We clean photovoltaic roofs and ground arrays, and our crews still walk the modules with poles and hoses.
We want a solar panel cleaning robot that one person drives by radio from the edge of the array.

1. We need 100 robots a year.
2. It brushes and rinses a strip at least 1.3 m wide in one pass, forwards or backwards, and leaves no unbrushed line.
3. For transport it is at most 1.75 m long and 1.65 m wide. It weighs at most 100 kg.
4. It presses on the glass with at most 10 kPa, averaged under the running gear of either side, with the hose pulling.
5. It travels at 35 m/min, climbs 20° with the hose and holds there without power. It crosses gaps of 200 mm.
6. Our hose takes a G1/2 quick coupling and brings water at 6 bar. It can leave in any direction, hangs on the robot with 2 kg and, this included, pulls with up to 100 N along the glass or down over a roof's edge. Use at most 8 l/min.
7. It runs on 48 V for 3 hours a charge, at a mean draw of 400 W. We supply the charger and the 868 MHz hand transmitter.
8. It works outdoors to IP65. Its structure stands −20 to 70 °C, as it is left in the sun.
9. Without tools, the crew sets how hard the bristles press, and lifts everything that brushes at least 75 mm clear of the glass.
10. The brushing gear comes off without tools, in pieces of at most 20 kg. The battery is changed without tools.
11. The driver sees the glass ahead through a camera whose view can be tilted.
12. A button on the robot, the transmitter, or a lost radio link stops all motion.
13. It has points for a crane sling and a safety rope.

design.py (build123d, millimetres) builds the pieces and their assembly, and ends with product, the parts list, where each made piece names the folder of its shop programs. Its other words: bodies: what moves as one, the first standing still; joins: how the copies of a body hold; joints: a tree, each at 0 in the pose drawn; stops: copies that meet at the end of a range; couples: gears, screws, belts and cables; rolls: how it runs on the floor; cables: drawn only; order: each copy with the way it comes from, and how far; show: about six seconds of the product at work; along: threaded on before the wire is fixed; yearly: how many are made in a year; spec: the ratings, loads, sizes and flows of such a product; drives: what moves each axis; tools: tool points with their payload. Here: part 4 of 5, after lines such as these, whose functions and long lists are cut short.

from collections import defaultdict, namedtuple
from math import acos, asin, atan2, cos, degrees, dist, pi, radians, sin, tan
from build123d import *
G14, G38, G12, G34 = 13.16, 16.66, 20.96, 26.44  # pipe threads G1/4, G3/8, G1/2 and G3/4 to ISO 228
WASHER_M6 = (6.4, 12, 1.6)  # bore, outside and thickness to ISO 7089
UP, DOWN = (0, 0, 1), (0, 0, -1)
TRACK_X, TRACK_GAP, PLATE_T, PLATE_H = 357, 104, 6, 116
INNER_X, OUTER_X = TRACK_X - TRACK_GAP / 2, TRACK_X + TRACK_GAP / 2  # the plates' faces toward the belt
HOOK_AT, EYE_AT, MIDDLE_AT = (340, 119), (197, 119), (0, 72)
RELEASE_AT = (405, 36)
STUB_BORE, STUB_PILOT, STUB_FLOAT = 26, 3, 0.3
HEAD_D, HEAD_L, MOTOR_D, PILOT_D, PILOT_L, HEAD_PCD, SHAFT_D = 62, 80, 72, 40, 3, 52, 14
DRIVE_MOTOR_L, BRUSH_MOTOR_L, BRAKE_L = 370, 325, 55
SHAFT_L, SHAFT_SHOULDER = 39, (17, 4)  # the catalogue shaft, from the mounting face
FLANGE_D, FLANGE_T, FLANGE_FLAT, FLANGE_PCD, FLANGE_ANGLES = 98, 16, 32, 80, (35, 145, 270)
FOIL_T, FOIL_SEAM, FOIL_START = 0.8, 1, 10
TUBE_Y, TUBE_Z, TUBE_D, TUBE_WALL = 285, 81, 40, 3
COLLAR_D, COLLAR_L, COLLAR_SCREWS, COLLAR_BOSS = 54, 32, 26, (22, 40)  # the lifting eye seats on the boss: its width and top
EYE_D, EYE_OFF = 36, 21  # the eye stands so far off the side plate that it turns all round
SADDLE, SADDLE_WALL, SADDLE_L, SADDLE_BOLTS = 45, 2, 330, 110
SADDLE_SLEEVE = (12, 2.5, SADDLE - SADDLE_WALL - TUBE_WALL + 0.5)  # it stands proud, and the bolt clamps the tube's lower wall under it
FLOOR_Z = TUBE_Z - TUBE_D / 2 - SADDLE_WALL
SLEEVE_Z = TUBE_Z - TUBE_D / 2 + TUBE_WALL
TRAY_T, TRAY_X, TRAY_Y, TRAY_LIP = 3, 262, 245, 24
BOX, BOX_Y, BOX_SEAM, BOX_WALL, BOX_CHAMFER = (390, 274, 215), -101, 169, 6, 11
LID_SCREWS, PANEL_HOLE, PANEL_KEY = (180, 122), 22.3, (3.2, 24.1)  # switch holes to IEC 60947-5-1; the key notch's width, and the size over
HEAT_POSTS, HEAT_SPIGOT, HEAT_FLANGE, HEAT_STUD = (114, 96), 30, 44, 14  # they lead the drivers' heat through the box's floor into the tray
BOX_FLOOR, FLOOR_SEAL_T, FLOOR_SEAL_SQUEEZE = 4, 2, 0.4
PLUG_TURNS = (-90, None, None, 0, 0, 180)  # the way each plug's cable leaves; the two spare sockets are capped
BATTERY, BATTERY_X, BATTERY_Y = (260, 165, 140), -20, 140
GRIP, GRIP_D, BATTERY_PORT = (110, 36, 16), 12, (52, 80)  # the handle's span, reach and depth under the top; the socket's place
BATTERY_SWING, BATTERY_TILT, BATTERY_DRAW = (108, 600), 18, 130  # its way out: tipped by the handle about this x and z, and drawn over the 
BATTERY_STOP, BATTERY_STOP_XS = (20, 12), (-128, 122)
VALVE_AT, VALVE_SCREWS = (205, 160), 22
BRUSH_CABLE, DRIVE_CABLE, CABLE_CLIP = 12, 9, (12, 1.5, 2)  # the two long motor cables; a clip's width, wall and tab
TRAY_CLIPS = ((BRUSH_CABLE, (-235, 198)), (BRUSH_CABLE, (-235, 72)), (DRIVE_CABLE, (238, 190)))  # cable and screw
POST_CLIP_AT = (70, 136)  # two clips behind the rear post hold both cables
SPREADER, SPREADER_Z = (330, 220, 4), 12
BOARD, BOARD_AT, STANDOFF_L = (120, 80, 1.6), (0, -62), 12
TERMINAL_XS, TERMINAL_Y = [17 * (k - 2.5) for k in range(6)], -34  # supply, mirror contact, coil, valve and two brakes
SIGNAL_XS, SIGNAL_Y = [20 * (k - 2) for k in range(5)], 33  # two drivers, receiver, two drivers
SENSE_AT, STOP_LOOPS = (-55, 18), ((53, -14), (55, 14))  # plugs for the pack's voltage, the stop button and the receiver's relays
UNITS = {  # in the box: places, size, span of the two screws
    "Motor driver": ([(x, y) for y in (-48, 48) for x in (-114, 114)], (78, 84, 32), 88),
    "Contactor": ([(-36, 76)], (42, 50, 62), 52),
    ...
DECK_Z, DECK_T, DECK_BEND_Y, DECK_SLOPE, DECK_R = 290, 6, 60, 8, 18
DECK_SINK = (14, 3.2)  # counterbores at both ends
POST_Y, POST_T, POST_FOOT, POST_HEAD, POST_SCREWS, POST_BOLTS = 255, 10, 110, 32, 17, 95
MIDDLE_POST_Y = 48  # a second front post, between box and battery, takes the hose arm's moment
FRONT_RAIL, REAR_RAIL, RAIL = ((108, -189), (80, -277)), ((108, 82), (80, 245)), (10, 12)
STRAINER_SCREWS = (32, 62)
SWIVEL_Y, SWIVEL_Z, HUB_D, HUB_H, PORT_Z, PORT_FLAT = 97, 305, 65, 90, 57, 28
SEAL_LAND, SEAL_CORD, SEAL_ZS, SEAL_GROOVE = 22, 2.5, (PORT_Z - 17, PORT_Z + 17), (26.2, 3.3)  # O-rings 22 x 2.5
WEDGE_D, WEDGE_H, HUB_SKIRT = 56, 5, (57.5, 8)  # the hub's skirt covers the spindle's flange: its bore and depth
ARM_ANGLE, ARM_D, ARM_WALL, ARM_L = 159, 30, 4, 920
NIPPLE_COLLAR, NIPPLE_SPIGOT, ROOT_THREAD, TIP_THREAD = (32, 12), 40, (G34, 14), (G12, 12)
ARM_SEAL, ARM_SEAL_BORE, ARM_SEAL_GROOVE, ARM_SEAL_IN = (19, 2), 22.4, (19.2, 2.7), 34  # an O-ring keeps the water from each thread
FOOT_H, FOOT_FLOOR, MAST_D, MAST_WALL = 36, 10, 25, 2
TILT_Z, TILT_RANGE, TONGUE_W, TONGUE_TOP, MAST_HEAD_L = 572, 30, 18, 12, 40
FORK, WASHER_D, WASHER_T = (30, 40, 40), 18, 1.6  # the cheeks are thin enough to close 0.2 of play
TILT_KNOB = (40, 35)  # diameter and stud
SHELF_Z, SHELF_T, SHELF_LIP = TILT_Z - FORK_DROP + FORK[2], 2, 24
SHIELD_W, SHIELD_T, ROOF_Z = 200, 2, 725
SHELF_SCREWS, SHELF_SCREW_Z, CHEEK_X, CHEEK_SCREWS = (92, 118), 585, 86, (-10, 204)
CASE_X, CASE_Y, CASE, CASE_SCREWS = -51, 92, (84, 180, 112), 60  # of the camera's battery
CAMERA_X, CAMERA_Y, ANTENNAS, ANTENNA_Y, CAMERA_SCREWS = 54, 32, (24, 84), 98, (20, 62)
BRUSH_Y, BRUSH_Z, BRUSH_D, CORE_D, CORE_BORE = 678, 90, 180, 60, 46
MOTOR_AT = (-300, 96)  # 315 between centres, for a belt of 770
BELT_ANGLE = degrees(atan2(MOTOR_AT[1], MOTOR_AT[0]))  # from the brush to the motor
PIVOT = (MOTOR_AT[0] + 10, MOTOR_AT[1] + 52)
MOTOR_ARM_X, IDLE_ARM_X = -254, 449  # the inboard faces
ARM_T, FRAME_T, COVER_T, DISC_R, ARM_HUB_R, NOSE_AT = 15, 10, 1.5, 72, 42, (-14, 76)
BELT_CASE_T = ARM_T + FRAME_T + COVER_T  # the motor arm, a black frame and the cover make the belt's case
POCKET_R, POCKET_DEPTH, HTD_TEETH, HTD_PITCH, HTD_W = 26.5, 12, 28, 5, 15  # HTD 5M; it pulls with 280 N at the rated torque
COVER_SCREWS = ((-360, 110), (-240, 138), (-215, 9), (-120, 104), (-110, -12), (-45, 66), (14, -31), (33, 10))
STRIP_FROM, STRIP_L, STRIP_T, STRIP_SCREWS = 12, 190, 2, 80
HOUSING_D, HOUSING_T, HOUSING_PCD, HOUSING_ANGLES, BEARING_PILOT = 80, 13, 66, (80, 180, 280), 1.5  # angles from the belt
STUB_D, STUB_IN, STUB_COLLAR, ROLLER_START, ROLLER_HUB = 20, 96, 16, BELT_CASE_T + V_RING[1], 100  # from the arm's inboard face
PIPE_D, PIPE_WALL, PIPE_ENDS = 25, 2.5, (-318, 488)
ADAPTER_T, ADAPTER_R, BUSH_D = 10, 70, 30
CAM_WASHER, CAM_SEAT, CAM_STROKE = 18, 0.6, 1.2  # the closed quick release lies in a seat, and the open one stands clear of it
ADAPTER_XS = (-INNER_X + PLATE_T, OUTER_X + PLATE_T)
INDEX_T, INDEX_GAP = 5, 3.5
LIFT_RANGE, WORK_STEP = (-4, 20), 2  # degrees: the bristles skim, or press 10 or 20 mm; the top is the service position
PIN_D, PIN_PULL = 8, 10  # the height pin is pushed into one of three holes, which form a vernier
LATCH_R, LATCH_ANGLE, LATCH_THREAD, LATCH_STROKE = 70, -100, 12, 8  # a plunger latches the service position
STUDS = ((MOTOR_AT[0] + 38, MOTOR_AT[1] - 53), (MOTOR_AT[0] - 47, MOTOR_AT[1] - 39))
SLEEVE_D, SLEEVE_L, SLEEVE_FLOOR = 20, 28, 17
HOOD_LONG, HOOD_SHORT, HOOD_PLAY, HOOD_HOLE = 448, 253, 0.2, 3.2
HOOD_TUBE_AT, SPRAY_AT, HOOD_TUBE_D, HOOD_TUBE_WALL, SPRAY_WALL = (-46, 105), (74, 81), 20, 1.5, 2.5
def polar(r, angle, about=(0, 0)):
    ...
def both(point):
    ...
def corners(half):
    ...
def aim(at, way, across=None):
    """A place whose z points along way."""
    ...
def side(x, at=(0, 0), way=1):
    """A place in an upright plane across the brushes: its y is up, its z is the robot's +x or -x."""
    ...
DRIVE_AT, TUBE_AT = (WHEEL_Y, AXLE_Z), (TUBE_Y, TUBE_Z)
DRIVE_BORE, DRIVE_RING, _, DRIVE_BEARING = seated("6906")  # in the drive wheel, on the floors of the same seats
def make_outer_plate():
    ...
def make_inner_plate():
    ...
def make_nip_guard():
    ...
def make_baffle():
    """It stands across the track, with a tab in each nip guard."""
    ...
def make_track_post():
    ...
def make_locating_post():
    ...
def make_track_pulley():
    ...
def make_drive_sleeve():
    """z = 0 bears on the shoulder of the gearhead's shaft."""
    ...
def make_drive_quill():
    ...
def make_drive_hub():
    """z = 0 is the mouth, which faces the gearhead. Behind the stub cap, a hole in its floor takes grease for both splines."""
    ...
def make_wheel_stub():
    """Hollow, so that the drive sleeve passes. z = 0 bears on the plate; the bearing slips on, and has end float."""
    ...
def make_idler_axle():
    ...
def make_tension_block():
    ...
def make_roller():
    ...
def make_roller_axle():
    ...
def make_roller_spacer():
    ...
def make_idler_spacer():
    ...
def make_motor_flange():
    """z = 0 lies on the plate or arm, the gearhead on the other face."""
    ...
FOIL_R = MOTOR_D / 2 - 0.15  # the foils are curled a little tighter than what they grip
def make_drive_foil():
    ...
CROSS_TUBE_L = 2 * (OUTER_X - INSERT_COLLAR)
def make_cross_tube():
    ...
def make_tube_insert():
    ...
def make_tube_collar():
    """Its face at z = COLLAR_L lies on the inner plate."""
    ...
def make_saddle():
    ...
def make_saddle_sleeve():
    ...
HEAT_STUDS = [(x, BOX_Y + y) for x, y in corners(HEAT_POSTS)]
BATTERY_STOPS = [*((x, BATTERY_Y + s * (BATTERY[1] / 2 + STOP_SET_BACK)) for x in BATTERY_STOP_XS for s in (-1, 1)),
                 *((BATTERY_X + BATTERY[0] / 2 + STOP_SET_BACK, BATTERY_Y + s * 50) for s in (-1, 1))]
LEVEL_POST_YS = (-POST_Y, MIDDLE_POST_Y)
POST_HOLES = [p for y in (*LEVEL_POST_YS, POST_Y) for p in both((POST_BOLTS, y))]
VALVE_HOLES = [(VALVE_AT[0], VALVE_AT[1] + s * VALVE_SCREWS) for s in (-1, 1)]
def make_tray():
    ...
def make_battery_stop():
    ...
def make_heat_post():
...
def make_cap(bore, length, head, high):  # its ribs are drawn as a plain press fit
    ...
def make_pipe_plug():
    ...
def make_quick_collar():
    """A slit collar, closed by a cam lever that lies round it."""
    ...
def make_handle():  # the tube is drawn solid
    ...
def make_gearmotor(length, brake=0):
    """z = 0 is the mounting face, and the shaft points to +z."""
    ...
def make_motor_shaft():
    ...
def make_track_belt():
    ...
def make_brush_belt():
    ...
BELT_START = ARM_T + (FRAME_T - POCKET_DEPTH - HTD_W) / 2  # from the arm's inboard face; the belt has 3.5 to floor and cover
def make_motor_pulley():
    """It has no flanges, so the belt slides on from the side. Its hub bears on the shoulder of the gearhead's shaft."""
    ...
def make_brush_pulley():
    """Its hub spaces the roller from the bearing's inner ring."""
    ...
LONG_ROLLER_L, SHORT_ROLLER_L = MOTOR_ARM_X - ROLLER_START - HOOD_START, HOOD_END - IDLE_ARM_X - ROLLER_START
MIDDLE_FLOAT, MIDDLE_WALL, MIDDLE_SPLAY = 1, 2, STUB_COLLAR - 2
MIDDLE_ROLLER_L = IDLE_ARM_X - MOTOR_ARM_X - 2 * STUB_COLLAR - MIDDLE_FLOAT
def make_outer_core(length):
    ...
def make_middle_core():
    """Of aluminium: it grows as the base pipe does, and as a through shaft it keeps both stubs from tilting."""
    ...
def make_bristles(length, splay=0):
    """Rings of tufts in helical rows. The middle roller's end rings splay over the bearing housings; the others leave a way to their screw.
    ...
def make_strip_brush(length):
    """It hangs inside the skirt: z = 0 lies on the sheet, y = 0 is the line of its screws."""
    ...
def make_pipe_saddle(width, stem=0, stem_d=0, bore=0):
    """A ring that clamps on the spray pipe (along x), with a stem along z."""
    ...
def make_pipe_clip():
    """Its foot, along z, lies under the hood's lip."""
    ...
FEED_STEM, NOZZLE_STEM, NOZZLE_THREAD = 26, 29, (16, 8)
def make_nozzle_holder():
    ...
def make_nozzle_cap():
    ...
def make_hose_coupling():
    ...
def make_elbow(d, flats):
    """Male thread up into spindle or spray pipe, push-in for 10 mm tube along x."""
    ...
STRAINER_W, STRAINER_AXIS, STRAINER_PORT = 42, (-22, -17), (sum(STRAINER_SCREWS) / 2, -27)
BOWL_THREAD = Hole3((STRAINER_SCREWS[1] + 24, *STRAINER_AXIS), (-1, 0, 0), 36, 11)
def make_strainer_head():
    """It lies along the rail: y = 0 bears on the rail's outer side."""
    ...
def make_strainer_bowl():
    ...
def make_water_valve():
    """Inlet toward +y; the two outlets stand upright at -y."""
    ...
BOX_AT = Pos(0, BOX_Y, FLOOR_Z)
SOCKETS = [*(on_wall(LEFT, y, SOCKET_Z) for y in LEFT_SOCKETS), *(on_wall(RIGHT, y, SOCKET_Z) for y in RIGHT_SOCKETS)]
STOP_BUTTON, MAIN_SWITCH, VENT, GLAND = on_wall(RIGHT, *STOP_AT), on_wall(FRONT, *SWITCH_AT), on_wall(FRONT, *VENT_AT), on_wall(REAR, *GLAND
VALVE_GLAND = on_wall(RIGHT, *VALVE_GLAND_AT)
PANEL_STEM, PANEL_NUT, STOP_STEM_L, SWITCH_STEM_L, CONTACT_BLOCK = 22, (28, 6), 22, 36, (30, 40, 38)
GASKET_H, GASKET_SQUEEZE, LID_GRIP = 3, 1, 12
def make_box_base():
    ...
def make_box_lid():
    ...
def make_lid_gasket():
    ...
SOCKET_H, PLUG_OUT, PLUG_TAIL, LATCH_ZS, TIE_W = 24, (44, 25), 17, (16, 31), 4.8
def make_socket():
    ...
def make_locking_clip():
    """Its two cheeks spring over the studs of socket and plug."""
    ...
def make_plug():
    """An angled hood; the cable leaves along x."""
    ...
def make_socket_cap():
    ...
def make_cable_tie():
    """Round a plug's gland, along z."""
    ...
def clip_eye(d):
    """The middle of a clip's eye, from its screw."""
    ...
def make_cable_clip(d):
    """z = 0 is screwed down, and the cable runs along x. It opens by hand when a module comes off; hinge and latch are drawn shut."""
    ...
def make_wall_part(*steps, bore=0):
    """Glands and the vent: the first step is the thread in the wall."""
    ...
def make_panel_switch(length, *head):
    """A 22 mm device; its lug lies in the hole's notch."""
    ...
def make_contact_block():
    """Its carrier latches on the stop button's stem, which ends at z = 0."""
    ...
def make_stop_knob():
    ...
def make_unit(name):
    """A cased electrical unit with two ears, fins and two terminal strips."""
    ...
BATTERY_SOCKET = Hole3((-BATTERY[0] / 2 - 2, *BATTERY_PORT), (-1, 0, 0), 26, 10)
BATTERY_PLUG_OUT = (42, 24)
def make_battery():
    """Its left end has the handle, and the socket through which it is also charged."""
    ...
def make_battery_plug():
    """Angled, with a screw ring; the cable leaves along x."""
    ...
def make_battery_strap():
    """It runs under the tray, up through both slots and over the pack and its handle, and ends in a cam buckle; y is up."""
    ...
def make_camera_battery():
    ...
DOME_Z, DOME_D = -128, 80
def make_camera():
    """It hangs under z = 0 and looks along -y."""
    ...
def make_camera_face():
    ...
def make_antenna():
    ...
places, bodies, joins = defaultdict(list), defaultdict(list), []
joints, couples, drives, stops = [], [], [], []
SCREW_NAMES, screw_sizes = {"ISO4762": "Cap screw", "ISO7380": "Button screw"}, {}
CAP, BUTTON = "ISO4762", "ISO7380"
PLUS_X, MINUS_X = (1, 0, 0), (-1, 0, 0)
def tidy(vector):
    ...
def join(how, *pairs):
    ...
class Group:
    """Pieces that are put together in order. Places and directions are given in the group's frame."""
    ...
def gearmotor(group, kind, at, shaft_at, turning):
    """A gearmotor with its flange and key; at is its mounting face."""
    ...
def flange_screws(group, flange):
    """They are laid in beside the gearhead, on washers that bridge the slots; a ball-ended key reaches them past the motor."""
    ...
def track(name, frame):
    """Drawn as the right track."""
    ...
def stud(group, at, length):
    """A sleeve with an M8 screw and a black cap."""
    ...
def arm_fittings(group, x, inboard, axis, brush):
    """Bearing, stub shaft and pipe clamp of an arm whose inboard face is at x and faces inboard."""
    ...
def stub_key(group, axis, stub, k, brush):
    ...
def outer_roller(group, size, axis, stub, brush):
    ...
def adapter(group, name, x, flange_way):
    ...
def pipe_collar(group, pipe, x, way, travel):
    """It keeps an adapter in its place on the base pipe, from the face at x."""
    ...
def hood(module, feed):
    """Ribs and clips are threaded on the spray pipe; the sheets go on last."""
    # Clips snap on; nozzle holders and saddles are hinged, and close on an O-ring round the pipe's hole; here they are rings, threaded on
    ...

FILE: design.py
def brush_module(name, frame, feed):
    """Drawn as the rear module."""
    lift, brush, motor = f"{name} lift", f"{name} brush", f"{name} brush motor"
    g = Group(f"{name} module", frame * Pos(0, BRUSH_Y, BRUSH_Z), lift)
    drive_axis, idle_axis = side(MOTOR_ARM_X, (0, 0), -1) * Rot(0, 0, 180 - BELT_ANGLE), side(IDLE_ARM_X) * Rot(0, 0, BELT_ANGLE)
    outboard, cover, centres = MOTOR_ARM_X - ARM_T, MOTOR_ARM_X - BELT_CASE_T, dist(MOTOR_AT, (0, 0))

    g.put("Motor arm", side(outboard))
    stub, clamp, pinch = arm_fittings(g, MOTOR_ARM_X, 1, drive_axis, brush)
    m, shaft_at = g.aside("motor"), drive_axis * Pos(centres, 0, -FLANGE_T)
    case, shaft, flange = gearmotor(m, "Brush", side(MOTOR_ARM_X + FLANGE_T, MOTOR_AT, -1), shaft_at, motor)
    pulley_at = drive_axis * Pos(centres, 0, BELT_START)
    motor_pulley = m.put("Motor pulley", pulley_at, SHAFT_L, body=motor)
    m.put("Set screw M4x8", pulley_at * aim((-SHAFT_D / 2 - 8, 0, HTD_W / 2), MINUS_X), 45, body=motor)
    g.fit(m, PLUS_X, 40)
    flange_screws(g, flange)
    stub_key(g, drive_axis, stub, 1, brush)
    b = g.aside("belt")  # it hangs between the brush pulley's flanges, and both slide on together, with the motor slid in
    brush_pulley = b.put("Brush pulley", drive_axis * Pos(0, 0, BELT_START), body=brush)
    belt = b.put("Brush belt", drive_axis * Pos(centres / 2, 0, BELT_START), in_place="wound")
    g.fit(b, MINUS_X, STUB_END + 5)
    g.put("Belt frame", side(outboard - FRAME_T), STUB_END, MINUS_X)
    g.put("Belt cover", side(cover), STUB_END, MINUS_X)
    g.screw(BUTTON, 3, 20, [side(cover, p, -1) for p in COVER_SCREWS])
    join("press", (g.put("V-ring", drive_axis * Pos(0, 0, BELT_CASE_T), STUB_END, body=brush), brush_pulley))
    edge = side(outboard) * Location(ARM_EDGE) * Pos(STRIP_MIDDLE, 0, 0)
    g.put("Edge strip", edge, 20)
    g.screw(BUTTON, 3, 8, [edge * Pos(*p, STRIP_T) for p in both((STRIP_SCREWS, 0))])
    g.put("Cover spacer", [side(cover, p) for p in STUDS], 20, MINUS_X)
    index = [g.put("Index plate", side(cover - INDEX_T), 20, MINUS_X)]
    for p in STUDS:
        stud(g, side(MOTOR_ARM_X, p), 50)
    outer_roller(g, "Long", drive_axis, stub, brush)

    pipe = g.put("Base pipe", side(PIPE_ENDS[0], PIVOT), PIPE_ENDS[1] - PIPE_ENDS[0], MINUS_X)
    g.screw(CAP, 5, 25, pinch)
    a, motor_adapter, stop = adapter(g, "motor adapter", ADAPTER_XS[0], 1)
    g.fit(a, MINUS_X, 50)
    pipe_collar(g, pipe, ADAPTER_XS[0], MINUS_X, 30)
    pipe_collar(g, pipe, ADAPTER_XS[1] - BUSH_FLANGE, PLUS_X, 110)
    a, idle_adapter, _ = adapter(g, "idle adapter", ADAPTER_XS[1], -1)
    g.fit(a, PLUS_X, 120)
    g.put("Pivot spacer", side(IDLE_ARM_X - PIVOT_SPACER[2], PIVOT), 80)
    at = side(MOTOR_ARM_X + STUB_COLLAR + MIDDLE_FLOAT / 2) * Rot(0, 0, BELT_ANGLE)
    g.unit([("Middle roller core", at, brush), ("Middle roller bristles", at, brush)], 780)

    i = g.aside("idle arm")
    i.put("Idle arm", side(IDLE_ARM_X))
    idle_stub, idle_clamp, pinch = arm_fittings(i, IDLE_ARM_X, -1, idle_axis, brush)
    i.put("Index spacer", [side(IDLE_ARM_X - INDEX_SPACER[2], p) for p in STUDS], 20, MINUS_X)
    index.append(i.put("Index plate", side(IDLE_ARM_X - INDEX_SPACER[2] - INDEX_T), 20, MINUS_X))
    for p in STUDS:
        stud(i, side(IDLE_ARM_X + ARM_T, p), 55)
    i.put("Shaft spacer", idle_axis * Pos(0, 0, BEARING_PILOT), STUB_END + 5, body=brush)
    outer_roller(i, "Short", idle_axis, idle_stub, brush)
    g.fit(i, PLUS_X, 150)
    g.screw(CAP, 5, 25, pinch)
    join("clamp", (clamp, pipe), (idle_clamp, pipe))
    for x, way in zip(PIPE_ENDS, (-1, 1)):
        join("press", (g.put("Pipe cap", side(x, PIVOT, way), 15), pipe))

    # The height pins stand in their first holes. Without them the brush is lifted until both plungers latch.
    pulled, pins = {f"{name} {which} pin": PIN_PULL for which in ("motor", "idle")}, []
    for pin, x, plate in zip(pulled, ADAPTER_XS, (motor_adapter, idle_adapter)):
        latch, at = pin.replace("pin", "latch"), side(x, LATCH, -1)
        pins.append(g.put("Height pin", side(x, PIN_HOLES[0], -1), PIN_L + 5, body=pin))
        barrel, plunger = g.unit([("Plunger body", at, "carrier"), ("Plunger pin", at * Pos(0, 0, PIN_IN), latch)], PIN_L + 5)
        g.slide(pin, (x, *PIN_HOLES[0]), MINUS_X, [0, PIN_L - 2], comes_out=True)
        g.slide(latch, (x, *LATCH), MINUS_X, [-PIN_IN, LATCH_STROKE - PIN_IN], after={**pulled, lift: LIFT_RANGE[1]})
        stops.append({"joint": pin, "at": 0, "between": [pins[-1], plate]})
        stops.extend({"joint": latch, "at": end, "between": [plunger, barrel]} for end in joints[-1]["range"])
    lean = degrees(atan2(PIVOT[1] - MOTOR_AT[1], PIVOT[0] - MOTOR_AT[0])) - FOIL_LEAN  # the foil's inboard side leans so
    wrap = Pos(MOTOR_ARM_X + FLANGE_T + 2 * FOIL_START, *MOTOR_AT) * Rot(lean + 2 * FOIL_LEAN, 0, 0) * Pos(0, FOIL_SIDE / 2, -FOIL_R - FOIL_T)
    join("clamp", (g.put("Brush foil", wrap, in_place="wound"), case))  # hook-and-loop tape closes the seam
    hood(g, feed)

    g.hinge(lift, "carrier", (0, *PIVOT), g.way(PLUS_X), range=list(LIFT_RANGE), after=pulled, holds_by=[pins[0], index[0]])
    stops.extend({"joint": lift, "at": end, "between": [index[0], stop]} for end in LIFT_RANGE)
    g.hinge(motor, lift, (MOTOR_ARM_X, *MOTOR_AT), g.way(PLUS_X))
    g.hinge(brush, lift, (0, 0, 0), g.way(PLUS_X))
    couples.append({"follows": brush, "drive": motor, "between": [brush_pulley, motor_pulley], "belt": belt})
    # 180 W at 3000 rpm through 12:1 at 90%: 6.2 N m at 250 rpm.
    drives.append({"joint": motor, "by": [case, shaft], "rated": 6.2, "peak": 14, "speed": 1500})
    return g


def under(points, z):
    return [Pos(*p, z) * Rot(180, 0, 0) for p in points]


def frame_and_tray(g):
    g.put("Tray", Pos(0, 0, FLOOR_Z - TRAY_T) * Rot(0, 0, 90))
    g.put("Saddle", [side(-SADDLE_L / 2, (y, FLOOR_Z + SADDLE / 2)) for y, _ in both(TUBE_AT)], 20, UP)
    for k, at in enumerate(both(TUBE_AT), 1):
        t = g.aside(f"cross tube {k}")
        cross = t.put("Cross tube", side(-CROSS_TUBE_L / 2, at))
        for way in (-1, 1):
            join("glue", (t.put("Tube insert", side(way * OUTER_X, at, -way), 35, (way, 0, 0)), cross))  # bonded with epoxy
        g.fit(t, PLUS_X, OUTER_X + TRAY_X + 10)
    bolts, top = corners((SADDLE_BOLTS, TUBE_Y)), SLEEVE_Z + SADDLE_SLEEVE[2]
    g.put("Saddle sleeve", [Pos(*p, SLEEVE_Z) for p in bolts], SADDLE + 5)
    g.put("Washer M6", [Pos(*p, top) for p in bolts], 10)
    g.screw(CAP, 6, 60, [Pos(*p, top + WASHER_M6[2]) for p in bolts])
    g.put("Lock nut M6", under(bolts, FLOOR_Z - TRAY_T), 15)
    g.put("Battery stop", [Pos(*p, FLOOR_Z) for p in BATTERY_STOPS], 20)
    g.screw(BUTTON, 6, 25, [Pos(*p, FLOOR_Z + BATTERY_STOP[1]) for p in BATTERY_STOPS])
    g.put("Lock nut M6", under(BATTERY_STOPS, FLOOR_Z - TRAY_T), 15)
    for d, (x, y) in TRAY_CLIPS:
        g.put(f"Cable clip {d}", Pos(x, y, FLOOR_Z) * Rot(0, 0, 90 if x < 0 else -90), 20)
    g.screw(BUTTON, 4, 12, [Pos(*at, FLOOR_Z + CABLE_CLIP[2]) for _, at in TRAY_CLIPS])
    g.put("Lock nut M4", under([at for _, at in TRAY_CLIPS], FLOOR_Z - TRAY_T), 12)


def electronics(robot):
    g = robot.aside("box")
    g.put("Box base", BOX_AT)
    g.put("Floor seal", [BOX_AT * Pos(*p, BOX_FLOOR - FLOOR_SEAL_SQUEEZE / 2) for p in corners(HEAT_POSTS)], BOX_SEAM)
    g.put("Heat post", [BOX_AT * Pos(*p) for p in corners(HEAT_POSTS)], BOX_SEAM + HEAT_STUD)
    s, floor = g.aside("spreader"), BOX_AT * Pos(0, 0, SPREADER_Z)
    top = floor * Pos(0, 0, SPREADER[2])
    spreader = s.put("Heat spreader", floor)
    for standoff in s.put("Standoff M3x12", [floor * Pos(*p) for p in STANDOFFS_AT], 20, DOWN):
        join("press", (standoff, spreader))
    s.put("Controller board", floor * Pos(*BOARD_AT, STANDOFF_L), 20)
    s.screw(BUTTON, 3, 8, [floor * Pos(*p, STANDOFF_L + BOARD[2]) for p in STANDOFFS_AT])
    for piece, (spots, _, _) in UNITS.items():
        s.put(piece, [top * Pos(*p) for p in spots], 70)
    s.screw(BUTTON, 4, 8, [top * Pos(*p, 3) for p in UNIT_SCREWS])
    g.fit(s, UP, BOX_SEAM)
    g.screw(BUTTON, 5, 10, [top * Pos(*p) for p in corners(HEAT_POSTS)])
    sockets = [g.put("Socket", at * Rot(0, 0, (outlet or 0) % 180), 20) for at, outlet in zip(SOCKETS, PLUG_TURNS)]
    button, _ = g.unit([("Stop button", STOP_BUTTON, None), ("Stop knob", STOP_BUTTON * Pos(0, 0, 14), None)], 45)
    g.put("Main switch", MAIN_SWITCH, 45)
    for at in (STOP_BUTTON, MAIN_SWITCH):
        g.put("Panel nut", at * Pos(0, 0, -BOX_WALL - PANEL_NUT[1]), SWITCH_STEM_L, -Plane(at).z_dir)
    join("clamp", (g.put("Contact block", STOP_BUTTON * Pos(0, 0, -STOP_STEM_L), 15, -Plane(STOP_BUTTON).z_dir), button))
    g.put("Vent", VENT, 15)
    g.put("Gland M25", GLAND, 15)
    g.put("Gland M12", VALVE_GLAND, 15)
    lid, seam = g.aside("lid"), BOX_AT * Pos(0, 0, BOX_SEAM)
    lid.put("Box lid", seam)
    lid.put("Lid gasket", seam * Pos(0, 0, -GASKET_SQUEEZE / 2), 10, DOWN)
    g.fit(lid, UP, 20)
    g.screw(CAP, 6, 25, [seam * Pos(*p, LID_GRIP) for p in corners(LID_SCREWS)])
    robot.fit(g, UP, 150)
    robot.put("Lock nut M8", under(HEAT_STUDS, FLOOR_Z - TRAY_T), 15)  # tightened to 8 N m
    for at, socket, outlet in zip(SOCKETS, sockets, PLUG_TURNS):
        turned = at * Rot(0, 0, outlet or 0)
        mate = robot.put("Socket cap" if outlet is None else "Plug", turned * Pos(0, 0, SOCKET_H), 15)
        clip_at = at * Rot(0, 0, (outlet or 0) % 180 - 90)
        clip = robot.put("Locking clip", clip_at, 30, -Plane(clip_at).x_dir)
        join("snap", (clip, socket), (clip, mate))
        if outlet is not None:
            join("tie", (robot.put("Cable tie", turned * aim((PLUG_OUT[0] - TIE_W - 3, 0, SOCKET_H + PLUG_OUT[1]), PLUS_X, UP), in_place="tied"), mate))


def battery(robot):
    """It goes in last but for the hose arm, which swings aside, and the camera mast: over the left track, nose down, and level on to the tray."""
    at = Pos(BATTERY_X, BATTERY_Y, FLOOR_Z)
    pack = robot.put("Battery", at, turn={"at": [BATTERY_SWING[0], BATTERY_Y, BATTERY_SWING[1]], "axis": [0, 1, 0], "angle": BATTERY_TILT},
                     path=[tidy((x, 0, z)) for x, z in (polar(BATTERY_DRAW, 180 - BATTERY_TILT), (0, 300))])
    join("tie", (robot.put("Battery strap", at * Rot(90, 0, 0), in_place="threaded"), pack))
    robot.put("Battery plug", at * aim(BATTERY_SOCKET.at, MINUS_X, (0, 1, 0)), path=[[-GRIP[1] - 10, 0, 0], [0, 0, 300]])


def rail_place(base, ends, s):
    (x0, y0), (x1, y1) = ends
    return base * Pos(s * x0, y0) * Rot(0, 0, degrees(atan2(y1 - y0, s * (x1 - x0))))


SWIVEL = Pos(0, SWIVEL_Y, SWIVEL_Z)
STRAINER = rail_place(SLOPE, REAR_RAIL, 1) * Pos(0, -RAIL[0] / 2, 0)
ARM_ROOT = SWIVEL * Rot(0, 0, ARM_ANGLE) * aim((PORT_FLAT, 0, PORT_Z), PLUS_X, (0, 1, 0))
ARM_TIP = ARM_ROOT * Pos(0, 0, ARM_L + 2 * NIPPLE_COLLAR[1])

def deck(robot):
    robot.put("Water valve", Pos(*VALVE_AT, FLOOR_Z), 100)
    robot.screw(BUTTON, 5, 10, under(VALVE_HOLES, FLOOR_Z - TRAY_T))
    upright = lambda y: aim((0, y + POST_T / 2, FLOOR_Z), (0, -1, 0), PLUS_X)
    robot.put("Front post", [upright(y) for y in LEVEL_POST_YS], 240, UP)
    p, clips = robot.aside("rear post"), [aim((x, POST_Y + POST_T / 2, z), (0, 1, 0), PLUS_X) for x, z in both(POST_CLIP_AT)]
    p.put("Rear post", upright(POST_Y))
    p.put(f"Cable clip {BRUSH_CABLE + DRIVE_CABLE}", clips, 20)
    p.screw(BUTTON, 4, 12, [at * Pos(0, 0, CABLE_CLIP[2]) for at in clips])
    robot.fit(p, UP, 240)
    robot.screw(BUTTON, 6, 16, under(POST_HOLES, FLOOR_Z - TRAY_T))

    g, level = robot.aside("top plate"), Pos(0, 0, DECK_Z)
    g.put("Top plate", level)
    for piece, base, ends in (("Front rail", level, FRONT_RAIL), ("Rear rail", SLOPE, REAR_RAIL)):
        g.put(piece, [rail_place(base, ends, s) for s in (-1, 1)], 20, DOWN)
        g.screw(BUTTON, 5, 16, [base * Pos(*p, DECK_T) for end in ends for p in both(end)])
    g.put("Strainer head", STRAINER, 60, -Plane(STRAINER).y_dir)
    g.put("Strainer bowl", STRAINER * aim(BOWL_THREAD.at, PLUS_X), 15)
    g.screw(CAP, 5, 50, [STRAINER * aim((x, -STRAINER_W, -RAIL[1] / 2), (0, -1, 0)) for x in STRAINER_SCREWS])

    s = g.aside("swivel", "hose swivel")
    h = s.aside("hub")
    h.put("Swivel hub", SWIVEL * Rot(0, 0, ARM_ANGLE))
    h.put("O-ring", [SWIVEL * Pos(0, 0, z) for z in SEAL_ZS], in_place="threaded")
    spindle = s.put("Spindle", SWIVEL, body="carrier")
    join("press", (s.bearing("6005", SWIVEL, UP, HUB_H + 10, "carrier", s.body)[0], spindle))
    s.fit(h, UP, HUB_H + 10)
    join("press", (s.bearing("6904", SWIVEL * Pos(0, 0, HUB_H - UPPER_BEARING), UP, 20, "carrier", s.body)[0], spindle))
    s.put("Wedge", SWIVEL * Pos(0, 0, SPINDLE_BASE) * Rot(180, 0, 0), 40, body="carrier")
    g.fit(s, UP, 50)
    g.put("Wedge", lower := Pos(0, SWIVEL_Y, deck_under(SWIVEL_Y) - WEDGE_H), 30, DOWN)
    g.put("Washer M6", [lower * at for at in under(SPINDLE_BOLTS, 0)], 25)
    g.screw(CAP, 6, 25, [lower * at for at in under(SPINDLE_BOLTS, -WASHER_M6[2])])  # tightened to 8 N m
    g.put("Outlet elbow", SWIVEL * Pos(0, 0, SPINDLE_ENDS[0]), 15, DOWN)
    robot.fit(g, UP, 120)
    robot.screw(BUTTON, 5, 16, [level * Pos(*p, DECK_T) for p in both((POST_SCREWS, MIDDLE_POST_Y))])
    for end in (FRONT_POST_SCREWS, REAR_POST_SCREWS):
        robot.screw(BUTTON, 5, 12, [at * Pos(0, 0, -DECK_SINK[1]) for at in end])


def hose_arm(robot):
    a = robot.aside("hose arm", "hose swivel")
    a.put("Hose arm", ARM_ROOT * Pos(0, 0, NIPPLE_COLLAR[1]))
    for piece, at in (("Root nipple", ARM_ROOT), ("Arm nipple", ARM_TIP * Rot(180, 0, 0))):
        n = a.aside(piece.lower())
        n.put(piece, at)
        n.put("Arm seal", at * Pos(0, 0, NIPPLE_SEAL_Z), in_place="threaded")
        a.fit(n, -Plane(at).z_dir, NIPPLE_SPIGOT + 10)  # tightened to 70 N m
    a.put("Port seal", ARM_ROOT * Pos(0, 0, -PORT_SEAL[1] / 2), in_place="threaded")
    a.put("Hose coupling", ARM_TIP, 20)  # anaerobic sealant locks and seals its thread
    robot.fit(a, Plane(ARM_ROOT).z_dir, 30)
    robot.hinge("hose swivel", "carrier", (0, SWIVEL_Y, SWIVEL_Z), UP)


def camera_mast(robot):
    foot, tilt = SWIVEL * Pos(0, 0, HUB_H + FOOT_PLAY), Pos(0, SWIVEL_Y, TILT_Z)
    robot.put("Mast foot", foot, 15)
    robot.put("Lock washer M8", foot * Pos(0, 0, FOOT_FLOOR), FOOT_H)
    robot.screw(CAP, 8, 20, foot * Pos(0, 0, FOOT_FLOOR + LOCK_WASHER[2]), FOOT_H + 15)
    m = robot.aside("mast")
    mast = m.put("Mast", Pos(0, SWIVEL_Y, MAST_Z))
    head = m.put("Mast head", tilt, 35)
    join("glue", (head, mast))  # bonded with epoxy
    robot.fit(m, UP, 40)
    robot.put("Set screw M6x8", [foot * aim((0, MAST_D / 2 + 8, z), (0, 1, 0)) for z in FOOT_SCREW_ZS], 15)

    g, across, shelf_top = robot.aside("camera head", "camera tilt"), Rot(0, 0, 90), SHELF_Z + SHELF_T
    g.put("Camera shelf", Pos(0, 0, SHELF_Z) * across)
    fork = g.put("Tilt fork", tilt, 30, DOWN)
    join("press", (g.put("Clinch nut M6", tilt * side(FORK[0] / 2), 10), fork))
    g.screw(BUTTON, 5, 12, [Pos(0, SWIVEL_Y + s * FORK_SCREWS, shelf_top) for s in (-1, 1)])
    g.put("Camera battery", Pos(CASE_X, CASE_Y, shelf_top), 20)
    g.screw(BUTTON, 4, 10, under([(CASE_X, CASE_Y + s * CASE_SCREWS) for s in (-1, 1)], SHELF_Z))
    s, ceiling = g.aside("shield"), Pos(CAMERA_X, CAMERA_Y, ROOF_Z - SHIELD_T)
    s.put("Camera shield", Pos(0, 0, ROOF_Z - SHIELD_T) * across)
    s.put("Shield cheek", Pos(-CHEEK_X, 0, ROOF_Z - 2 * SHIELD_T) * across, 20, DOWN)
    s.screw(BUTTON, 4, 10, [Pos(-CHEEK_X, y, ROOF_Z) for y in CHEEK_SCREWS])
    s.put("Lock nut M4", under([(-CHEEK_X, y) for y in CHEEK_SCREWS], ROOF_Z - 2 * SHIELD_T), 12)
    s.unit([("Camera", ceiling, None), ("Camera face", ceiling * aim((0, -42, DOME_Z - 6), (0, -1, 0), PLUS_X), None)], 210, DOWN)
    s.screw(BUTTON, 4, 10, [Pos(CAMERA_X, y, ROOF_Z) for y in CAMERA_SCREWS])
    s.put("Antenna", [Pos(x, ANTENNA_Y, ROOF_Z - SHIELD_T) for x in ANTENNAS], 15)
    g.fit(s, (0, -1, 0), 240)
    for way in (-1, 1):
        g.screw(BUTTON, 4, 10, [side(way * SHIELD_W / 2, (y, SHELF_SCREW_Z), way) for y in SHELF_SCREWS])
        g.put("Lock nut M4", [side(way * (SHIELD_W / 2 - SHIELD_T - SHELF_T), (y, SHELF_SCREW_Z), -way) for y in SHELF_SCREWS], 12)
    robot.fit(g, UP, 70)
    c = Group("tilt clamp", tilt, "camera tilt")
    washers = c.put("Friction washer", [side(way * TONGUE_W / 2, (0, 0), way) for way in (-1, 1)], 35, (0, 1, 0))
    c.put("Tilt knob", side(-FORK[0] / 2, (0, 0), -1), TILT_KNOB[1] + 2)
    robot.steps += c.steps
    robot.hinge("camera tilt", "carrier", (0, SWIVEL_Y, TILT_Z), PLUS_X, range=[-TILT_RANGE, TILT_RANGE], holds_by=[washers[0], head])
    stops.extend({"joint": "camera tilt", "at": end, "between": [fork, head]} for end in (-TILT_RANGE, TILT_RANGE))


def whole_robot():
    robot, turned, wheels = Group("robot"), Rot(0, 0, 180), []
    frame_and_tray(robot)
    for name, frame in (("right", Location()), ("left", turned)):
        g, pulleys = track(name, frame)
        wheels += pulleys
        robot.fit(g, g.way(PLUS_X), 520)
        ends = Group("tube ends", frame)
        ends.put("Washer M10", [side(OUTER_X + PLATE_T, p) for p in both(TUBE_AT)], 10)
        ends.put("Hexagon bolt M10x30", [side(OUTER_X + PLATE_T + 2, p) for p in both(TUBE_AT)], 35)
        collars = [Pos(INNER_X - PLATE_T - EYE_OFF, *p) for p in both(TUBE_AT)]
        ends.put("Set screw M6x8", [at * aim((0, 0, -TUBE_D / 2 - 8), DOWN) for at in collars], 15)
        ends.put("Eye bolt M8", [at * Pos(0, 0, COLLAR_BOSS[1]) * Rot(0, 0, 90) for at in collars], 25)
        robot.steps += ends.steps
    # The safety rope is kept taut on a bridle between both eyes of the right track.
    for k, at in enumerate(both(EYE_AT), 1):
        link = robot.put("Snap link", aim((OUTER_X + PLATE_T + 32.5, *at), (0, -1, 0), PLUS_X) * Rot(0, 0, -30) * Pos(8, 0), in_place="opened")
        join("linked", (link, f"Eye bolt M8-{k}"))
    electronics(robot)
    for name, frame, feed in (("rear", Location(), HOOD_END), ("front", turned, FEED_XS[0])):
        robot.fit(brush_module(name, frame, feed), UP, 290)
        # Screwed in until they clamp, the levers then stay on the tracks: open, they clear their seats, and the module lifts straight off.
        releases = Group("releases", frame)
        releases.put("Quick release", [side(x + ADAPTER_T - CAM_SEAT, RELEASE_AT) for x in ADAPTER_XS], RELEASE_L + 3)
        robot.steps += releases.steps
    deck(robot)
    battery(robot)
    hose_arm(robot)
    camera_mast(robot)
    return robot.steps, wheels


order, wheels = whole_robot()


def copies(name, shape):
    return [at * shape for at in places[name]]


def screws(name):
    return copies(name, make_screw(*screw_sizes[name]))


if __name__ == "__main__":
    assembly = Compound(children=[
        *copies("Tray", make_tray()),  # Tray
        *copies("Clinch nut M6", make_clinch_nut()),  # Clinch nut M6
        *copies("Saddle", make_saddle()),  # Saddle
        *copies("Cross tube", make_cross_tube()),  # Cross tube
        *copies("Tube insert", make_tube_insert()),  # Tube insert
        *copies("Saddle sleeve", make_saddle_sleeve()),  # Saddle sleeve
        *copies("Washer M6", make_ring(*WASHER_M6)),  # Washer M6
        *copies("Lock nut M6", make_lock_nut(6)),  # Lock nut M6
        *copies("Inner plate", make_inner_plate()),  # Inner plate
        *copies("Wheel stub", make_wheel_stub()),  # Wheel stub
        *copies("Tension block", make_tension_block()),  # Tension block
        *copies("Nip guard", make_nip_guard()),  # Nip guard
        *copies("Tube collar", make_tube_collar()),  # Tube collar
        *copies("Track post", make_track_post()),  # Track post
        *copies("Locating post", make_locating_post()),  # Locating post
        *copies("Hook screw", make_hook_screw()),  # Hook screw
        *copies("Roller", make_roller()),  # Roller
        *copies("Inner ring 6000", make_inner_ring("6000")),  # Inner ring 6000
        *copies("Outer ring 6000", make_outer_ring("6000")),  # Outer ring 6000
        *copies("Roller axle", make_roller_axle()),  # Roller axle
        *copies("Roller spacer", make_roller_spacer()),  # Roller spacer
        *copies("Track pulley", make_track_pulley()),  # Track pulley
        *copies("Drive hub", make_drive_hub()),  # Drive hub
        *copies("Inner ring 6906", make_inner_ring("6906")),  # Inner ring 6906
        *copies("Outer ring 6906", make_outer_ring("6906")),  # Outer ring 6906
        *copies("Inner ring 6005", make_inner_ring("6005")),  # Inner ring 6005
        *copies("Outer ring 6005", make_outer_ring("6005")),  # Outer ring 6005
        *copies("Idler axle", make_idler_axle()),  # Idler axle
        *copies("Idler spacer", make_idler_spacer()),  # Idler spacer
        *copies("Baffle", make_baffle()),  # Baffle
        *copies("Track belt", make_track_belt()),  # Track belt
        *copies("Outer plate", make_outer_plate()),  # Outer plate
        *copies("Handle", make_handle()),  # Handle
        *copies("Stub cap", make_cap(STUB_BORE, 8, DRIVE_BORE, 2)),  # Stub cap
        *copies("Eye bolt M8", make_eye_bolt(8, 18, 20, EYE_D)),  # Eye bolt M8
        *copies("Jam nut M6", make_thin_nut(6, 10, 3.2)),  # Jam nut M6
        *copies("Tension bolt", make_hexagon_bolt(6, 55, 10, 4)),  # Tension bolt
        *copies("Drive gearmotor", make_gearmotor(DRIVE_MOTOR_L, BRAKE_L)),  # Drive gearmotor
        *copies("Drive motor shaft", make_motor_shaft()),  # Drive motor shaft
        *copies("Motor flange", make_motor_flange()),  # Motor flange
        *copies("Key 5x25", make_key(5, 25)),  # Key 5x25
        *copies("Drive sleeve", make_drive_sleeve()),  # Drive sleeve
        *copies("Drive quill", make_drive_quill()),  # Drive quill
        *copies("Drive foil", make_drive_foil()),  # Drive foil
        *copies("Washer M10", make_ring(10.5, 20, 2)),  # Washer M10
        *copies("Hexagon bolt M10x30", make_hexagon_bolt(10, 30, 16, 6.4)),  # Hexagon bolt M10x30
        *copies("Snap link", make_snap_link()),  # Snap link
        *copies("Box base", make_box_base()),  # Box base
        *copies("Floor seal", make_ring(HEAT_SPIGOT, HEAT_FLANGE, FLOOR_SEAL_T)),  # Floor seal
        *copies("Heat post", make_heat_post()),  # Heat post
        *copies("Lock nut M8", make_lock_nut(8)),  # Lock nut M8
        *copies("Heat spreader", make_heat_spreader()),  # Heat spreader
        *copies("Standoff M3x12", make_ring(3, 4.2, STANDOFF_L)),  # Standoff M3x12
        *copies("Controller board", make_controller_board()),  # Controller board
        *copies("Motor driver", make_unit("Motor driver")),  # Motor driver
        *copies("Contactor", make_unit("Contactor")),  # Contactor
        *copies("Fuse block", make_unit("Fuse block")),  # Fuse block
        *copies("Converter", make_unit("Converter")),  # Converter
        *copies("Receiver", make_unit("Receiver")),  # Receiver
        *copies("Socket", make_socket()),  # Socket
        *copies("Stop button", make_panel_switch(STOP_STEM_L, (36, 14))),  # Stop button
        *copies("Stop knob", make_stop_knob()),  # Stop knob
        *copies("Main switch", make_panel_switch(SWITCH_STEM_L, (28, 4), (18, 3))),  # Main switch
        *copies("Panel nut", make_ring(PANEL_STEM, *PANEL_NUT)),  # Panel nut
        *copies("Contact block", make_contact_block()),  # Contact block
        *copies("Vent", make_wall_part((12, 9), (17, 8))),  # Vent
        *copies("Gland M25", make_wall_part((25, 10), (33, 5), (27, 4), (31, 17), bore=18.5)),  # Gland M25
        *copies("Gland M12", make_wall_part((12, 9), (17, 4), (13, 3), (16, 11), bore=6)),  # Gland M12
        *copies("Box lid", make_box_lid()),  # Box lid
        *copies("Lid gasket", make_lid_gasket()),  # Lid gasket
        *copies("Plug", make_plug()),  # Plug
        *copies("Locking clip", make_locking_clip()),  # Locking clip
        *copies("Cable tie", make_cable_tie()),  # Cable tie
        *copies("Cable clip 9", make_cable_clip(DRIVE_CABLE)),  # Cable clip 9
        *copies("Cable clip 12", make_cable_clip(BRUSH_CABLE)),  # Cable clip 12
        *copies("Cable clip 21", make_cable_clip(BRUSH_CABLE + DRIVE_CABLE)),  # Cable clip 21
        *copies("Socket cap", make_socket_cap()),  # Socket cap
        *copies("Battery stop", make_battery_stop()),  # Battery stop
        *copies("Battery", make_battery()),  # Battery
        *copies("Battery strap", make_battery_strap()),  # Battery strap
        *copies("Battery plug", make_battery_plug()),  # Battery plug
        *copies("Motor arm", make_motor_arm()),  # Motor arm
        *copies("Bearing housing", make_bearing_housing()),  # Bearing housing
        *copies("Inner ring 6004", make_inner_ring("6004")),  # Inner ring 6004
        *copies("Outer ring 6004", make_outer_ring("6004")),  # Outer ring 6004
        *copies("Stub shaft", make_stub_shaft()),  # Stub shaft
        *copies("Pipe clamp", make_pipe_clamp()),  # Pipe clamp
        *copies("Brush gearmotor", make_gearmotor(BRUSH_MOTOR_L)),  # Brush gearmotor
        *copies("Brush motor shaft", make_motor_shaft()),  # Brush motor shaft
        *copies("Motor pulley", make_motor_pulley()),  # Motor pulley
        *copies("Set screw M4x8", make_set_screw(4, 8)),  # Set screw M4x8
        *copies("Key 6x14", make_key(6, 14)),  # Key 6x14
        *copies("Brush belt", make_brush_belt()),  # Brush belt
        *copies("Brush pulley", make_brush_pulley()),  # Brush pulley
        *copies("Belt frame", make_belt_frame()),  # Belt frame
        *copies("Belt cover", make_belt_cover()),  # Belt cover
        *copies("V-ring", make_v_ring()),  # V-ring
        *copies("Cover spacer", make_cover_spacer()),  # Cover spacer
        *copies("Edge strip", make_edge_strip()),  # Edge strip
        *copies("Index plate", make_index_plate()),  # Index plate
        *copies("Stud sleeve", make_stud_sleeve()),  # Stud sleeve
        *copies("Stud cap", make_cap(SLEEVE_BORE, 2.5, SLEEVE_D, 4)),  # Stud cap
        *copies("Key 6x40", make_key(6, 40)),  # Key 6x40
        *copies("Long roller core", make_outer_core(LONG_ROLLER_L)),  # Long roller core
        *copies("Long roller bristles", make_bristles(LONG_ROLLER_L)),  # Long roller bristles
        *copies("Lock washer M8", make_ring(*LOCK_WASHER)),  # Lock washer M8
        *copies("Base pipe", make_base_pipe()),  # Base pipe
        *copies("Adapter", make_adapter()),  # Adapter
        *copies("Pivot bush", make_pivot_bush()),  # Pivot bush
        *copies("Dowel 8x18", make_dowel(PIN_D, PIN_L)),  # Dowel 8x18
        *copies("Pivot spacer", make_pivot_spacer()),  # Pivot spacer
        *copies("Pipe cap", make_cap(PIPE_D - 2 * PIPE_WALL, 8, PIPE_D, 3)),  # Pipe cap
        *copies("Height pin", make_height_pin()),  # Height pin
        *copies("Quick collar", make_quick_collar()),  # Quick collar
        *copies("Middle roller core", make_middle_core()),  # Middle roller core
        *copies("Middle roller bristles", make_bristles(MIDDLE_ROLLER_L, MIDDLE_SPLAY)),  # Middle roller bristles
        *copies("Idle arm", make_idle_arm()),  # Idle arm
        *copies("Index spacer", make_index_spacer()),  # Index spacer
        *copies("Shaft spacer", make_shaft_spacer()),  # Shaft spacer
        *copies("Short roller core", make_outer_core(SHORT_ROLLER_L)),  # Short roller core
        *copies("Short roller bristles", make_bristles(SHORT_ROLLER_L)),  # Short roller bristles
        *copies("Plunger body", make_plunger_body()),  # Plunger body
        *copies("Plunger pin", make_plunger_pin()),  # Plunger pin
        *copies("Brush foil", make_brush_foil()),  # Brush foil
        *copies("Spray pipe", make_spray_pipe()),  # Spray pipe
        *copies("Hood rib", make_hood_rib()),  # Hood rib
        *copies("Corner guard", make_corner_guard()),  # Corner guard
        *copies("Blind saddle", make_pipe_saddle(16)),  # Blind saddle
        *copies("Nozzle holder", make_nozzle_holder()),  # Nozzle holder
        *copies("Nozzle cap", make_nozzle_cap()),  # Nozzle cap
        *copies("Wide clip", make_wide_clip()),  # Wide clip
        *copies("Narrow clip", make_narrow_clip()),  # Narrow clip
        *copies("Feed saddle", make_pipe_saddle(16, FEED_STEM, 14, 7)),  # Feed saddle
        *copies("Feed elbow", make_elbow(G38, 20)),  # Feed elbow
        *copies("Pipe clip", make_pipe_clip()),  # Pipe clip
        *copies("Hood tube", make_hood_tube()),  # Hood tube
        *copies("Pipe plug", make_pipe_plug()),  # Pipe plug
        *copies("Tube cap", make_cap(HOOD_TUBE_D - 2 * HOOD_TUBE_WALL, 10, HOOD_TUBE_D + 2, 3)),  # Tube cap
        *copies("Set screw M4x5", make_set_screw(4, 5)),  # Set screw M4x5
        *copies("Set screw M3x4", make_set_screw(3, 4)),  # Set screw M3x4
        *copies("Lock nut M5", make_lock_nut(5)),  # Lock nut M5
        *copies("Long hood", make_long_hood()),  # Long hood
        *copies("Long strip brush", make_strip_brush(HOOD_LONG)),  # Long strip brush
        *copies("Short hood", make_short_hood()),  # Short hood
        *copies("Short strip brush", make_strip_brush(HOOD_SHORT)),  # Short strip brush
        *copies("Quick release", make_quick_release()),  # Quick release
        *copies("Water valve", make_water_valve()),  # Water valve
        *copies("Front post", make_front_post()),  # Front post
        *copies("Rear post", make_rear_post()),  # Rear post
        *copies("Top plate", make_top_plate()),  # Top plate
        *copies("Front rail", make_front_rail()),  # Front rail
        *copies("Rear rail", make_rear_rail()),  # Rear rail
        *copies("Strainer head", make_strainer_head()),  # Strainer head
        *copies("Strainer bowl", make_strainer_bowl()),  # Strainer bowl
        *copies("Swivel hub", make_swivel_hub()),  # Swivel hub
        *copies("O-ring", make_o_ring(SEAL_LAND, SEAL_CORD)),  # O-ring
        *copies("Inner ring 6904", make_inner_ring("6904")),  # Inner ring 6904
        *copies("Outer ring 6904", make_outer_ring("6904")),  # Outer ring 6904
        *copies("Spindle", make_spindle()),  # Spindle
        *copies("Wedge", make_wedge()),  # Wedge
        *copies("Outlet elbow", make_elbow(G14, 17)),  # Outlet elbow
        *copies("Hose arm", make_hose_arm()),  # Hose arm
        *copies("Root nipple", make_root_nipple()),  # Root nipple
        *copies("Port seal", make_o_ring(NIPPLE_RELIEFS[G34][0], 2)),  # Port seal
        *copies("Arm seal", make_o_ring(*ARM_SEAL)),  # Arm seal
        *copies("Arm nipple", make_arm_nipple()),  # Arm nipple
        *copies("Hose coupling", make_hose_coupling()),  # Hose coupling
        *copies("Mast foot", make_mast_foot()),  # Mast foot
        *copies("Mast", make_mast()),  # Mast
        *copies("Mast head", make_mast_head()),  # Mast head
        *copies("Set screw M6x8", make_set_screw(6, 8)),  # Set screw M6x8
        *copies("Camera shelf", make_camera_shelf()),  # Camera shelf
        *copies("Tilt fork", make_tilt_fork()),  # Tilt fork
        *copies("Camera battery", make_camera_battery()),  # Camera battery
        *copies("Camera shield", make_camera_shield()),  # Camera shield
        *copies("Shield cheek", make_shield_cheek()),  # Shield cheek
        *copies("Lock nut M4", make_lock_nut(4)),  # Lock nut M4
        *copies("Camera", make_camera()),  # Camera
        *copies("Camera face", make_camera_face()),  # Camera face
        *copies("Antenna", make_antenna()),  # Antenna
        *copies("Friction washer", make_ring(6.4, WASHER_D, WASHER_T)),  # Friction washer
        *copies("Tilt knob", make_star_knob(*TILT_KNOB)),  # Tilt knob
        *screws("Cap screw M6x60"),  # Cap screw M6x60
        *screws("Button screw M6x25"),  # Button screw M6x25
        *screws("Button screw M5x16"),  # Button screw M5x16
        *screws("Button screw M3x6"),  # Button screw M3x6
        *screws("Cap screw M5x25"),  # Cap screw M5x25
        *screws("Button screw M8x20"),  # Button screw M8x20
        *screws("Button screw M6x16"),  # Button screw M6x16
        *screws("Cap screw M5x16"),  # Cap screw M5x16
        *screws("Cap screw M6x25"),  # Cap screw M6x25
        *screws("Button screw M3x8"),  # Button screw M3x8
        *screws("Button screw M4x8"),  # Button screw M4x8
        *screws("Button screw M5x10"),  # Button screw M5x10
        *screws("Cap screw M6x30"),  # Cap screw M6x30
        *screws("Button screw M3x20"),  # Button screw M3x20
        *screws("Cap screw M8x50"),  # Cap screw M8x50
        *screws("Cap screw M6x12"),  # Cap screw M6x12
        *screws("Cap screw M8x55"),  # Cap screw M8x55
        *screws("Cap screw M5x50"),  # Cap screw M5x50
        *screws("Cap screw M5x20"),  # Cap screw M5x20
        *screws("Cap screw M5x40"),  # Cap screw M5x40
        *screws("Button screw M3x5"),  # Button screw M3x5
        *screws("Button screw M5x12"),  # Button screw M5x12
        *screws("Button screw M5x25"),  # Button screw M5x25
        *screws("Cap screw M8x20"),  # Cap screw M8x20
        *screws("Button screw M4x10"),  # Button screw M4x10
        *screws("Button screw M4x12"),  # Button screw M4x12
    ])


# ================================================================ cables and tubes
BLACK_CABLE, GREY_CABLE, RED_WIRE, BLUE_TUBE = "black rubber", "#77797c plastic", "#c0281e plastic", "#1c68f0 plastic"
End = namedtuple("End", "at way body", defaults=("carrier",))  # way points out of the terminal
cables = []


def end_of(place, at=(0, 0, 0), way=UP, body="carrier"):
    tip = (place * Pos(*at)).position
    return End(tip, (place * Pos(*at) * Pos(*way)).position - tip, body)


def cable(d, finish, first, *via, last):
    """via: points on the carrier, or Ends that say the way and the body."""
    stations = [first, *(v if isinstance(v, End) else End(v, None) for v in via), last._replace(way=-Vector(last.way))]
    through = []
    for k, s in enumerate(stations):
        at = Vector(s.at)
        way = Vector(s.way) if s.way else (at - Vector(stations[k - 1].at)).normalized() + (Vector(stations[k + 1].at) - at).normalized()
        through.append([s.body, tidy(at), tidy(way.normalized())])
    cables.append({"d": d, "finish": finish, "through": through})


def arch(d, finish, first, last, z):
    """A lead in the box, which rises to z between its terminals."""
    middle = (Vector(first.at) + Vector(last.at)) / 2
    cable(d, finish, first, (middle.X, middle.Y, z), last=last)


def terminal(unit, x, strip=-1, copy=0):
    _, (_, depth, high), _ = UNITS[unit]
    return end_of(places[unit][copy], (x, strip * (depth / 2 - 7), high))


def on_board(x, y):
    return end_of(places["Controller board"][0], (x, y, BOARD[2]))


def behind(place, depth, x=0, y=0):
    return end_of(place, (x, y, -depth), DOWN)

def wire_box():
    supply, mirror, coil, valve, *brakes = (on_board(x, TERMINAL_Y) for x in TERMINAL_XS)
    button_loop, radio_loop = (on_board(*p) for p in STOP_LOOPS)
    contacts = behind(STOP_BUTTON, STOP_STEM_L + CONTACT_BLOCK[2] - 8, CONTACT_BLOCK[0] / 2 - 5)
    inside = end_of(GLAND, (0, 0, -10), DOWN)
    cable(18, BLACK_CABLE, end_of(places["Battery plug"][0], (BATTERY_PLUG_OUT[0], 0, BATTERY_PLUG_OUT[1]), PLUS_X), End((-112, 298, 140), PLUS_X), End((78, 298, 147), PLUS_X),
          End((146, 228, 158), (0, -1, 0.2)), end_of(GLAND, (0, 0, 40), DOWN), last=inside._replace(way=-inside.way))
    cable(9, RED_WIRE, inside, (100, -20, 190), last=terminal("Fuse block", 11, 1))
    arch(4.5, RED_WIRE, terminal("Fuse block", -15), terminal("Contactor", 6), 155)
    arch(4.5, RED_WIRE, terminal("Contactor", 8, 1), terminal("Fuse block", -14, 1), 160)
    cable(3, RED_WIRE, terminal("Fuse block", 14), (75, -90, 160), last=behind(MAIN_SWITCH, SWITCH_STEM_L, 5))
    cable(3, RED_WIRE, behind(MAIN_SWITCH, SWITCH_STEM_L, -5), (100, -140, 175), (10, -100, 175), last=terminal("Converter", 14, 1))
    arch(3, BLACK_CABLE, terminal("Fuse block", -10), terminal("Converter", 8, 1), 135)
    arch(2.5, GREY_CABLE, terminal("Converter", -14, 1), on_board(*SENSE_AT), 130)
    arch(4, BLACK_CABLE, terminal("Converter", -10), supply, 140)
    cable(5, GREY_CABLE, button_loop, (70, -179, 170), last=contacts)
    arch(4, GREY_CABLE, radio_loop, terminal("Receiver", 12), 125)
    arch(3.5, GREY_CABLE, coil, terminal("Contactor", -4), 185)
    arch(3, GREY_CABLE, mirror, terminal("Contactor", -12), 175)
    arch(3.5, GREY_CABLE, on_board(SIGNAL_XS[2], SIGNAL_Y), terminal("Receiver", 0), 115)
    cable(4, BLACK_CABLE, valve, (60, -140, 200), (125, -35, 150), end_of(VALVE_GLAND, (0, 0, -14)), end_of(VALVE_GLAND, (0, 0, 22)), (240, 30, 115), (238, 130, 108),
          last=End((VALVE_AT[0] + 15, VALVE_AT[1] + 12, FLOOR_Z + 55), PLUS_X))
    # The drivers, in the order of their places: front brush, left track, rear brush, right track.
    for k, (socket, fuse, signal, z) in enumerate(zip((3, 5, 0, 4), ((-4, -1), (5, -1), (-7, 1), (1, 1)), (1, 3, 0, 4), (205, 170, 190, 150))):
        inward = 1 if k % 2 == 0 else -1
        arch(6, BLACK_CABLE, terminal("Fuse block", *fuse), terminal("Motor driver", 10 * inward, -1 if k > 1 else 1, k), z)
        arch(4, GREY_CABLE, on_board(SIGNAL_XS[signal], SIGNAL_Y), terminal("Motor driver", 28 * inward, -1 if k > 1 else 1, k), 135)
        cable(7, BLACK_CABLE, terminal("Motor driver", 22 * inward, 1 if k > 1 else -1, k), last=behind(SOCKETS[socket], 14, 0, -3))
    for brake, socket, y in zip(brakes, (5, 4), (-150, -90)):
        cable(3.5, GREY_CABLE, brake, (90, y, 215), last=behind(SOCKETS[socket], 14, 0, 5))


def clipped(d, way, aside=0, reach=CABLE_CLIP[0] / 2):
    """Where a cable runs straight through the clips of one size; aside: from the middle of the eye, away from the screw."""
    y, z = clip_eye(d)
    return [end_of(at, (s * way * reach, y + aside, z), (way, 0, 0)) for at in places[f"Cable clip {d}"] for s in (-1, 1)]


def wire_motors():
    plugs = [end_of(at, (PLUG_OUT[0], 0, PLUG_OUT[1]), PLUS_X) for at in places["Plug"]]
    drive = [behind(at, DRIVE_MOTOR_L + 16) for at in places["Drive gearmotor"]]
    brush = [behind(at, BRUSH_MOTOR_L + 16)._replace(body=f"{name} lift") for at, name in zip(places["Brush gearmotor"], ("rear", "front"))]
    # The two long cables run through clips behind the rear post and along the tray; the rear brush's lies under the battery's way out.
    bundle = BRUSH_CABLE + DRIVE_CABLE
    upper = [end._replace(way=-end.way) for end in clipped(bundle, 1, -DRIVE_CABLE / 2, 45)[::-1]]
    cable(BRUSH_CABLE, BLACK_CABLE, brush[0], End((195, 433, 238), (0.4, 0, 1)), End((215, 388, 283), (0.15, -1, 0)), (215, 340, 245), (195, 300, 165), *upper, (-210, 262, 108),
          *clipped(BRUSH_CABLE, -1), last=plugs[0])
    cable(8, BLACK_CABLE, brush[1], End((-155, -424, 238), (-0.3, 0, 1)), End((-172, -388, 274), (-0.3, 1, 0)), (-200, -345, 252), (-238, -295, 195), last=plugs[1])
    cable(DRIVE_CABLE, BLACK_CABLE, drive[0], (-152, 398, 88), End((-155, 312, 109), (0, -1, 0)), *clipped(bundle, 1, BRUSH_CABLE / 2, 45), End((205, 282, 107), PLUS_X),
          (246, 250, 94), *clipped(DRIVE_CABLE, 1), (256, 105, 115), last=plugs[2])
    cable(DRIVE_CABLE, BLACK_CABLE, drive[1], (160, -400, 84), (205, -287, 108), (240, -225, 155), last=plugs[3])  # it lies on the cross tube
    head = "camera tilt"
    cable(4, BLACK_CABLE, End((CASE_X + CASE[0] / 2, 150, SHELF_Z + 40), PLUS_X, head), End((35, 150, SHELF_Z + 62), UP, head), last=End((CAMERA_X, CAMERA_Y + 78, ROOF_Z - 30), (0, 1, 0), head))


def lay_tubes():
    """They stay under the hose arm's sweep."""
    valve, (x, z) = places["Water valve"][0], STRAINER_PORT
    rear_feed = end_of(places["Feed elbow"][0], (28, 0, -16), PLUS_X, "rear lift")
    front_feed = end_of(places["Feed saddle"][0], (0, 0, FEED_STEM), body="front lift")
    cable(10, BLUE_TUBE, end_of(places["Outlet elbow"][0], (28, 0, -16), PLUS_X), last=end_of(STRAINER, (x, 18, z), (0, 1, 0)))
    cable(10, BLUE_TUBE, end_of(STRAINER, (x, -STRAINER_W - 18, z), (0, -1, 0)), (215, 165, 240), (215, 245, 180), (205, 262, 112), last=end_of(valve, (0, 52, 15), (0, 1, 0)))
    cable(10, BLUE_TUBE, end_of(valve, (0, -42, 49)), (240, 135, 205), (350, 200, 235), (500, 300, 235), (660, 440, 205), End((734, 600, 171), (0, 1, 0), "rear lift"), last=rear_feed)
    cable(10, BLUE_TUBE, end_of(valve, (0, -62, 49)), (222, 47, 265), (332, -63, 296), (459, -339, 298), (667, -542, 298), (715, -685, 272), last=front_feed)


def tie_pins():
    """Thin wires keep the height pins on the adapters while they are moved from hole to hole."""
    for at, pin in zip(places["Height pin"], PINS):
        rim = end_of(at, (30, 14, 0))  # tied to the small window's rim, outside the collar's sweep
        cable(1.2, "stainless steel", end_of(at, (0, 6, 12), (0, 1, 0), pin), end_of(at, (15, 57, 30), PLUS_X), last=rim)


PINS, LATCHES = ([joint["name"] for joint in joints if joint["name"].endswith(kind)] for kind in ("pin", "latch"))
wire_box()
wire_motors()
lay_tubes()
tie_pins()


# ================================================================ the product
ALU, SHEET_ALU, PROFILE, STAINLESS, ACETAL = "aluminium 6061-T6", "aluminium 5052-H32", "aluminium 6063-T6", "stainless steel 303", "acetal (POM)"
BRIGHT, STEEL, BLACK, BLACK_PLASTIC = "aluminium", "stainless steel", "#1d1e20 paint", "#18191b plastic"
FOIL_BLUE, BRISTLE_BLUE, HOOD_GREY, ANODISED = "#155ed2 plastic", "#1242d6 plastic", "aluminium", "#1d1e20 anodised"
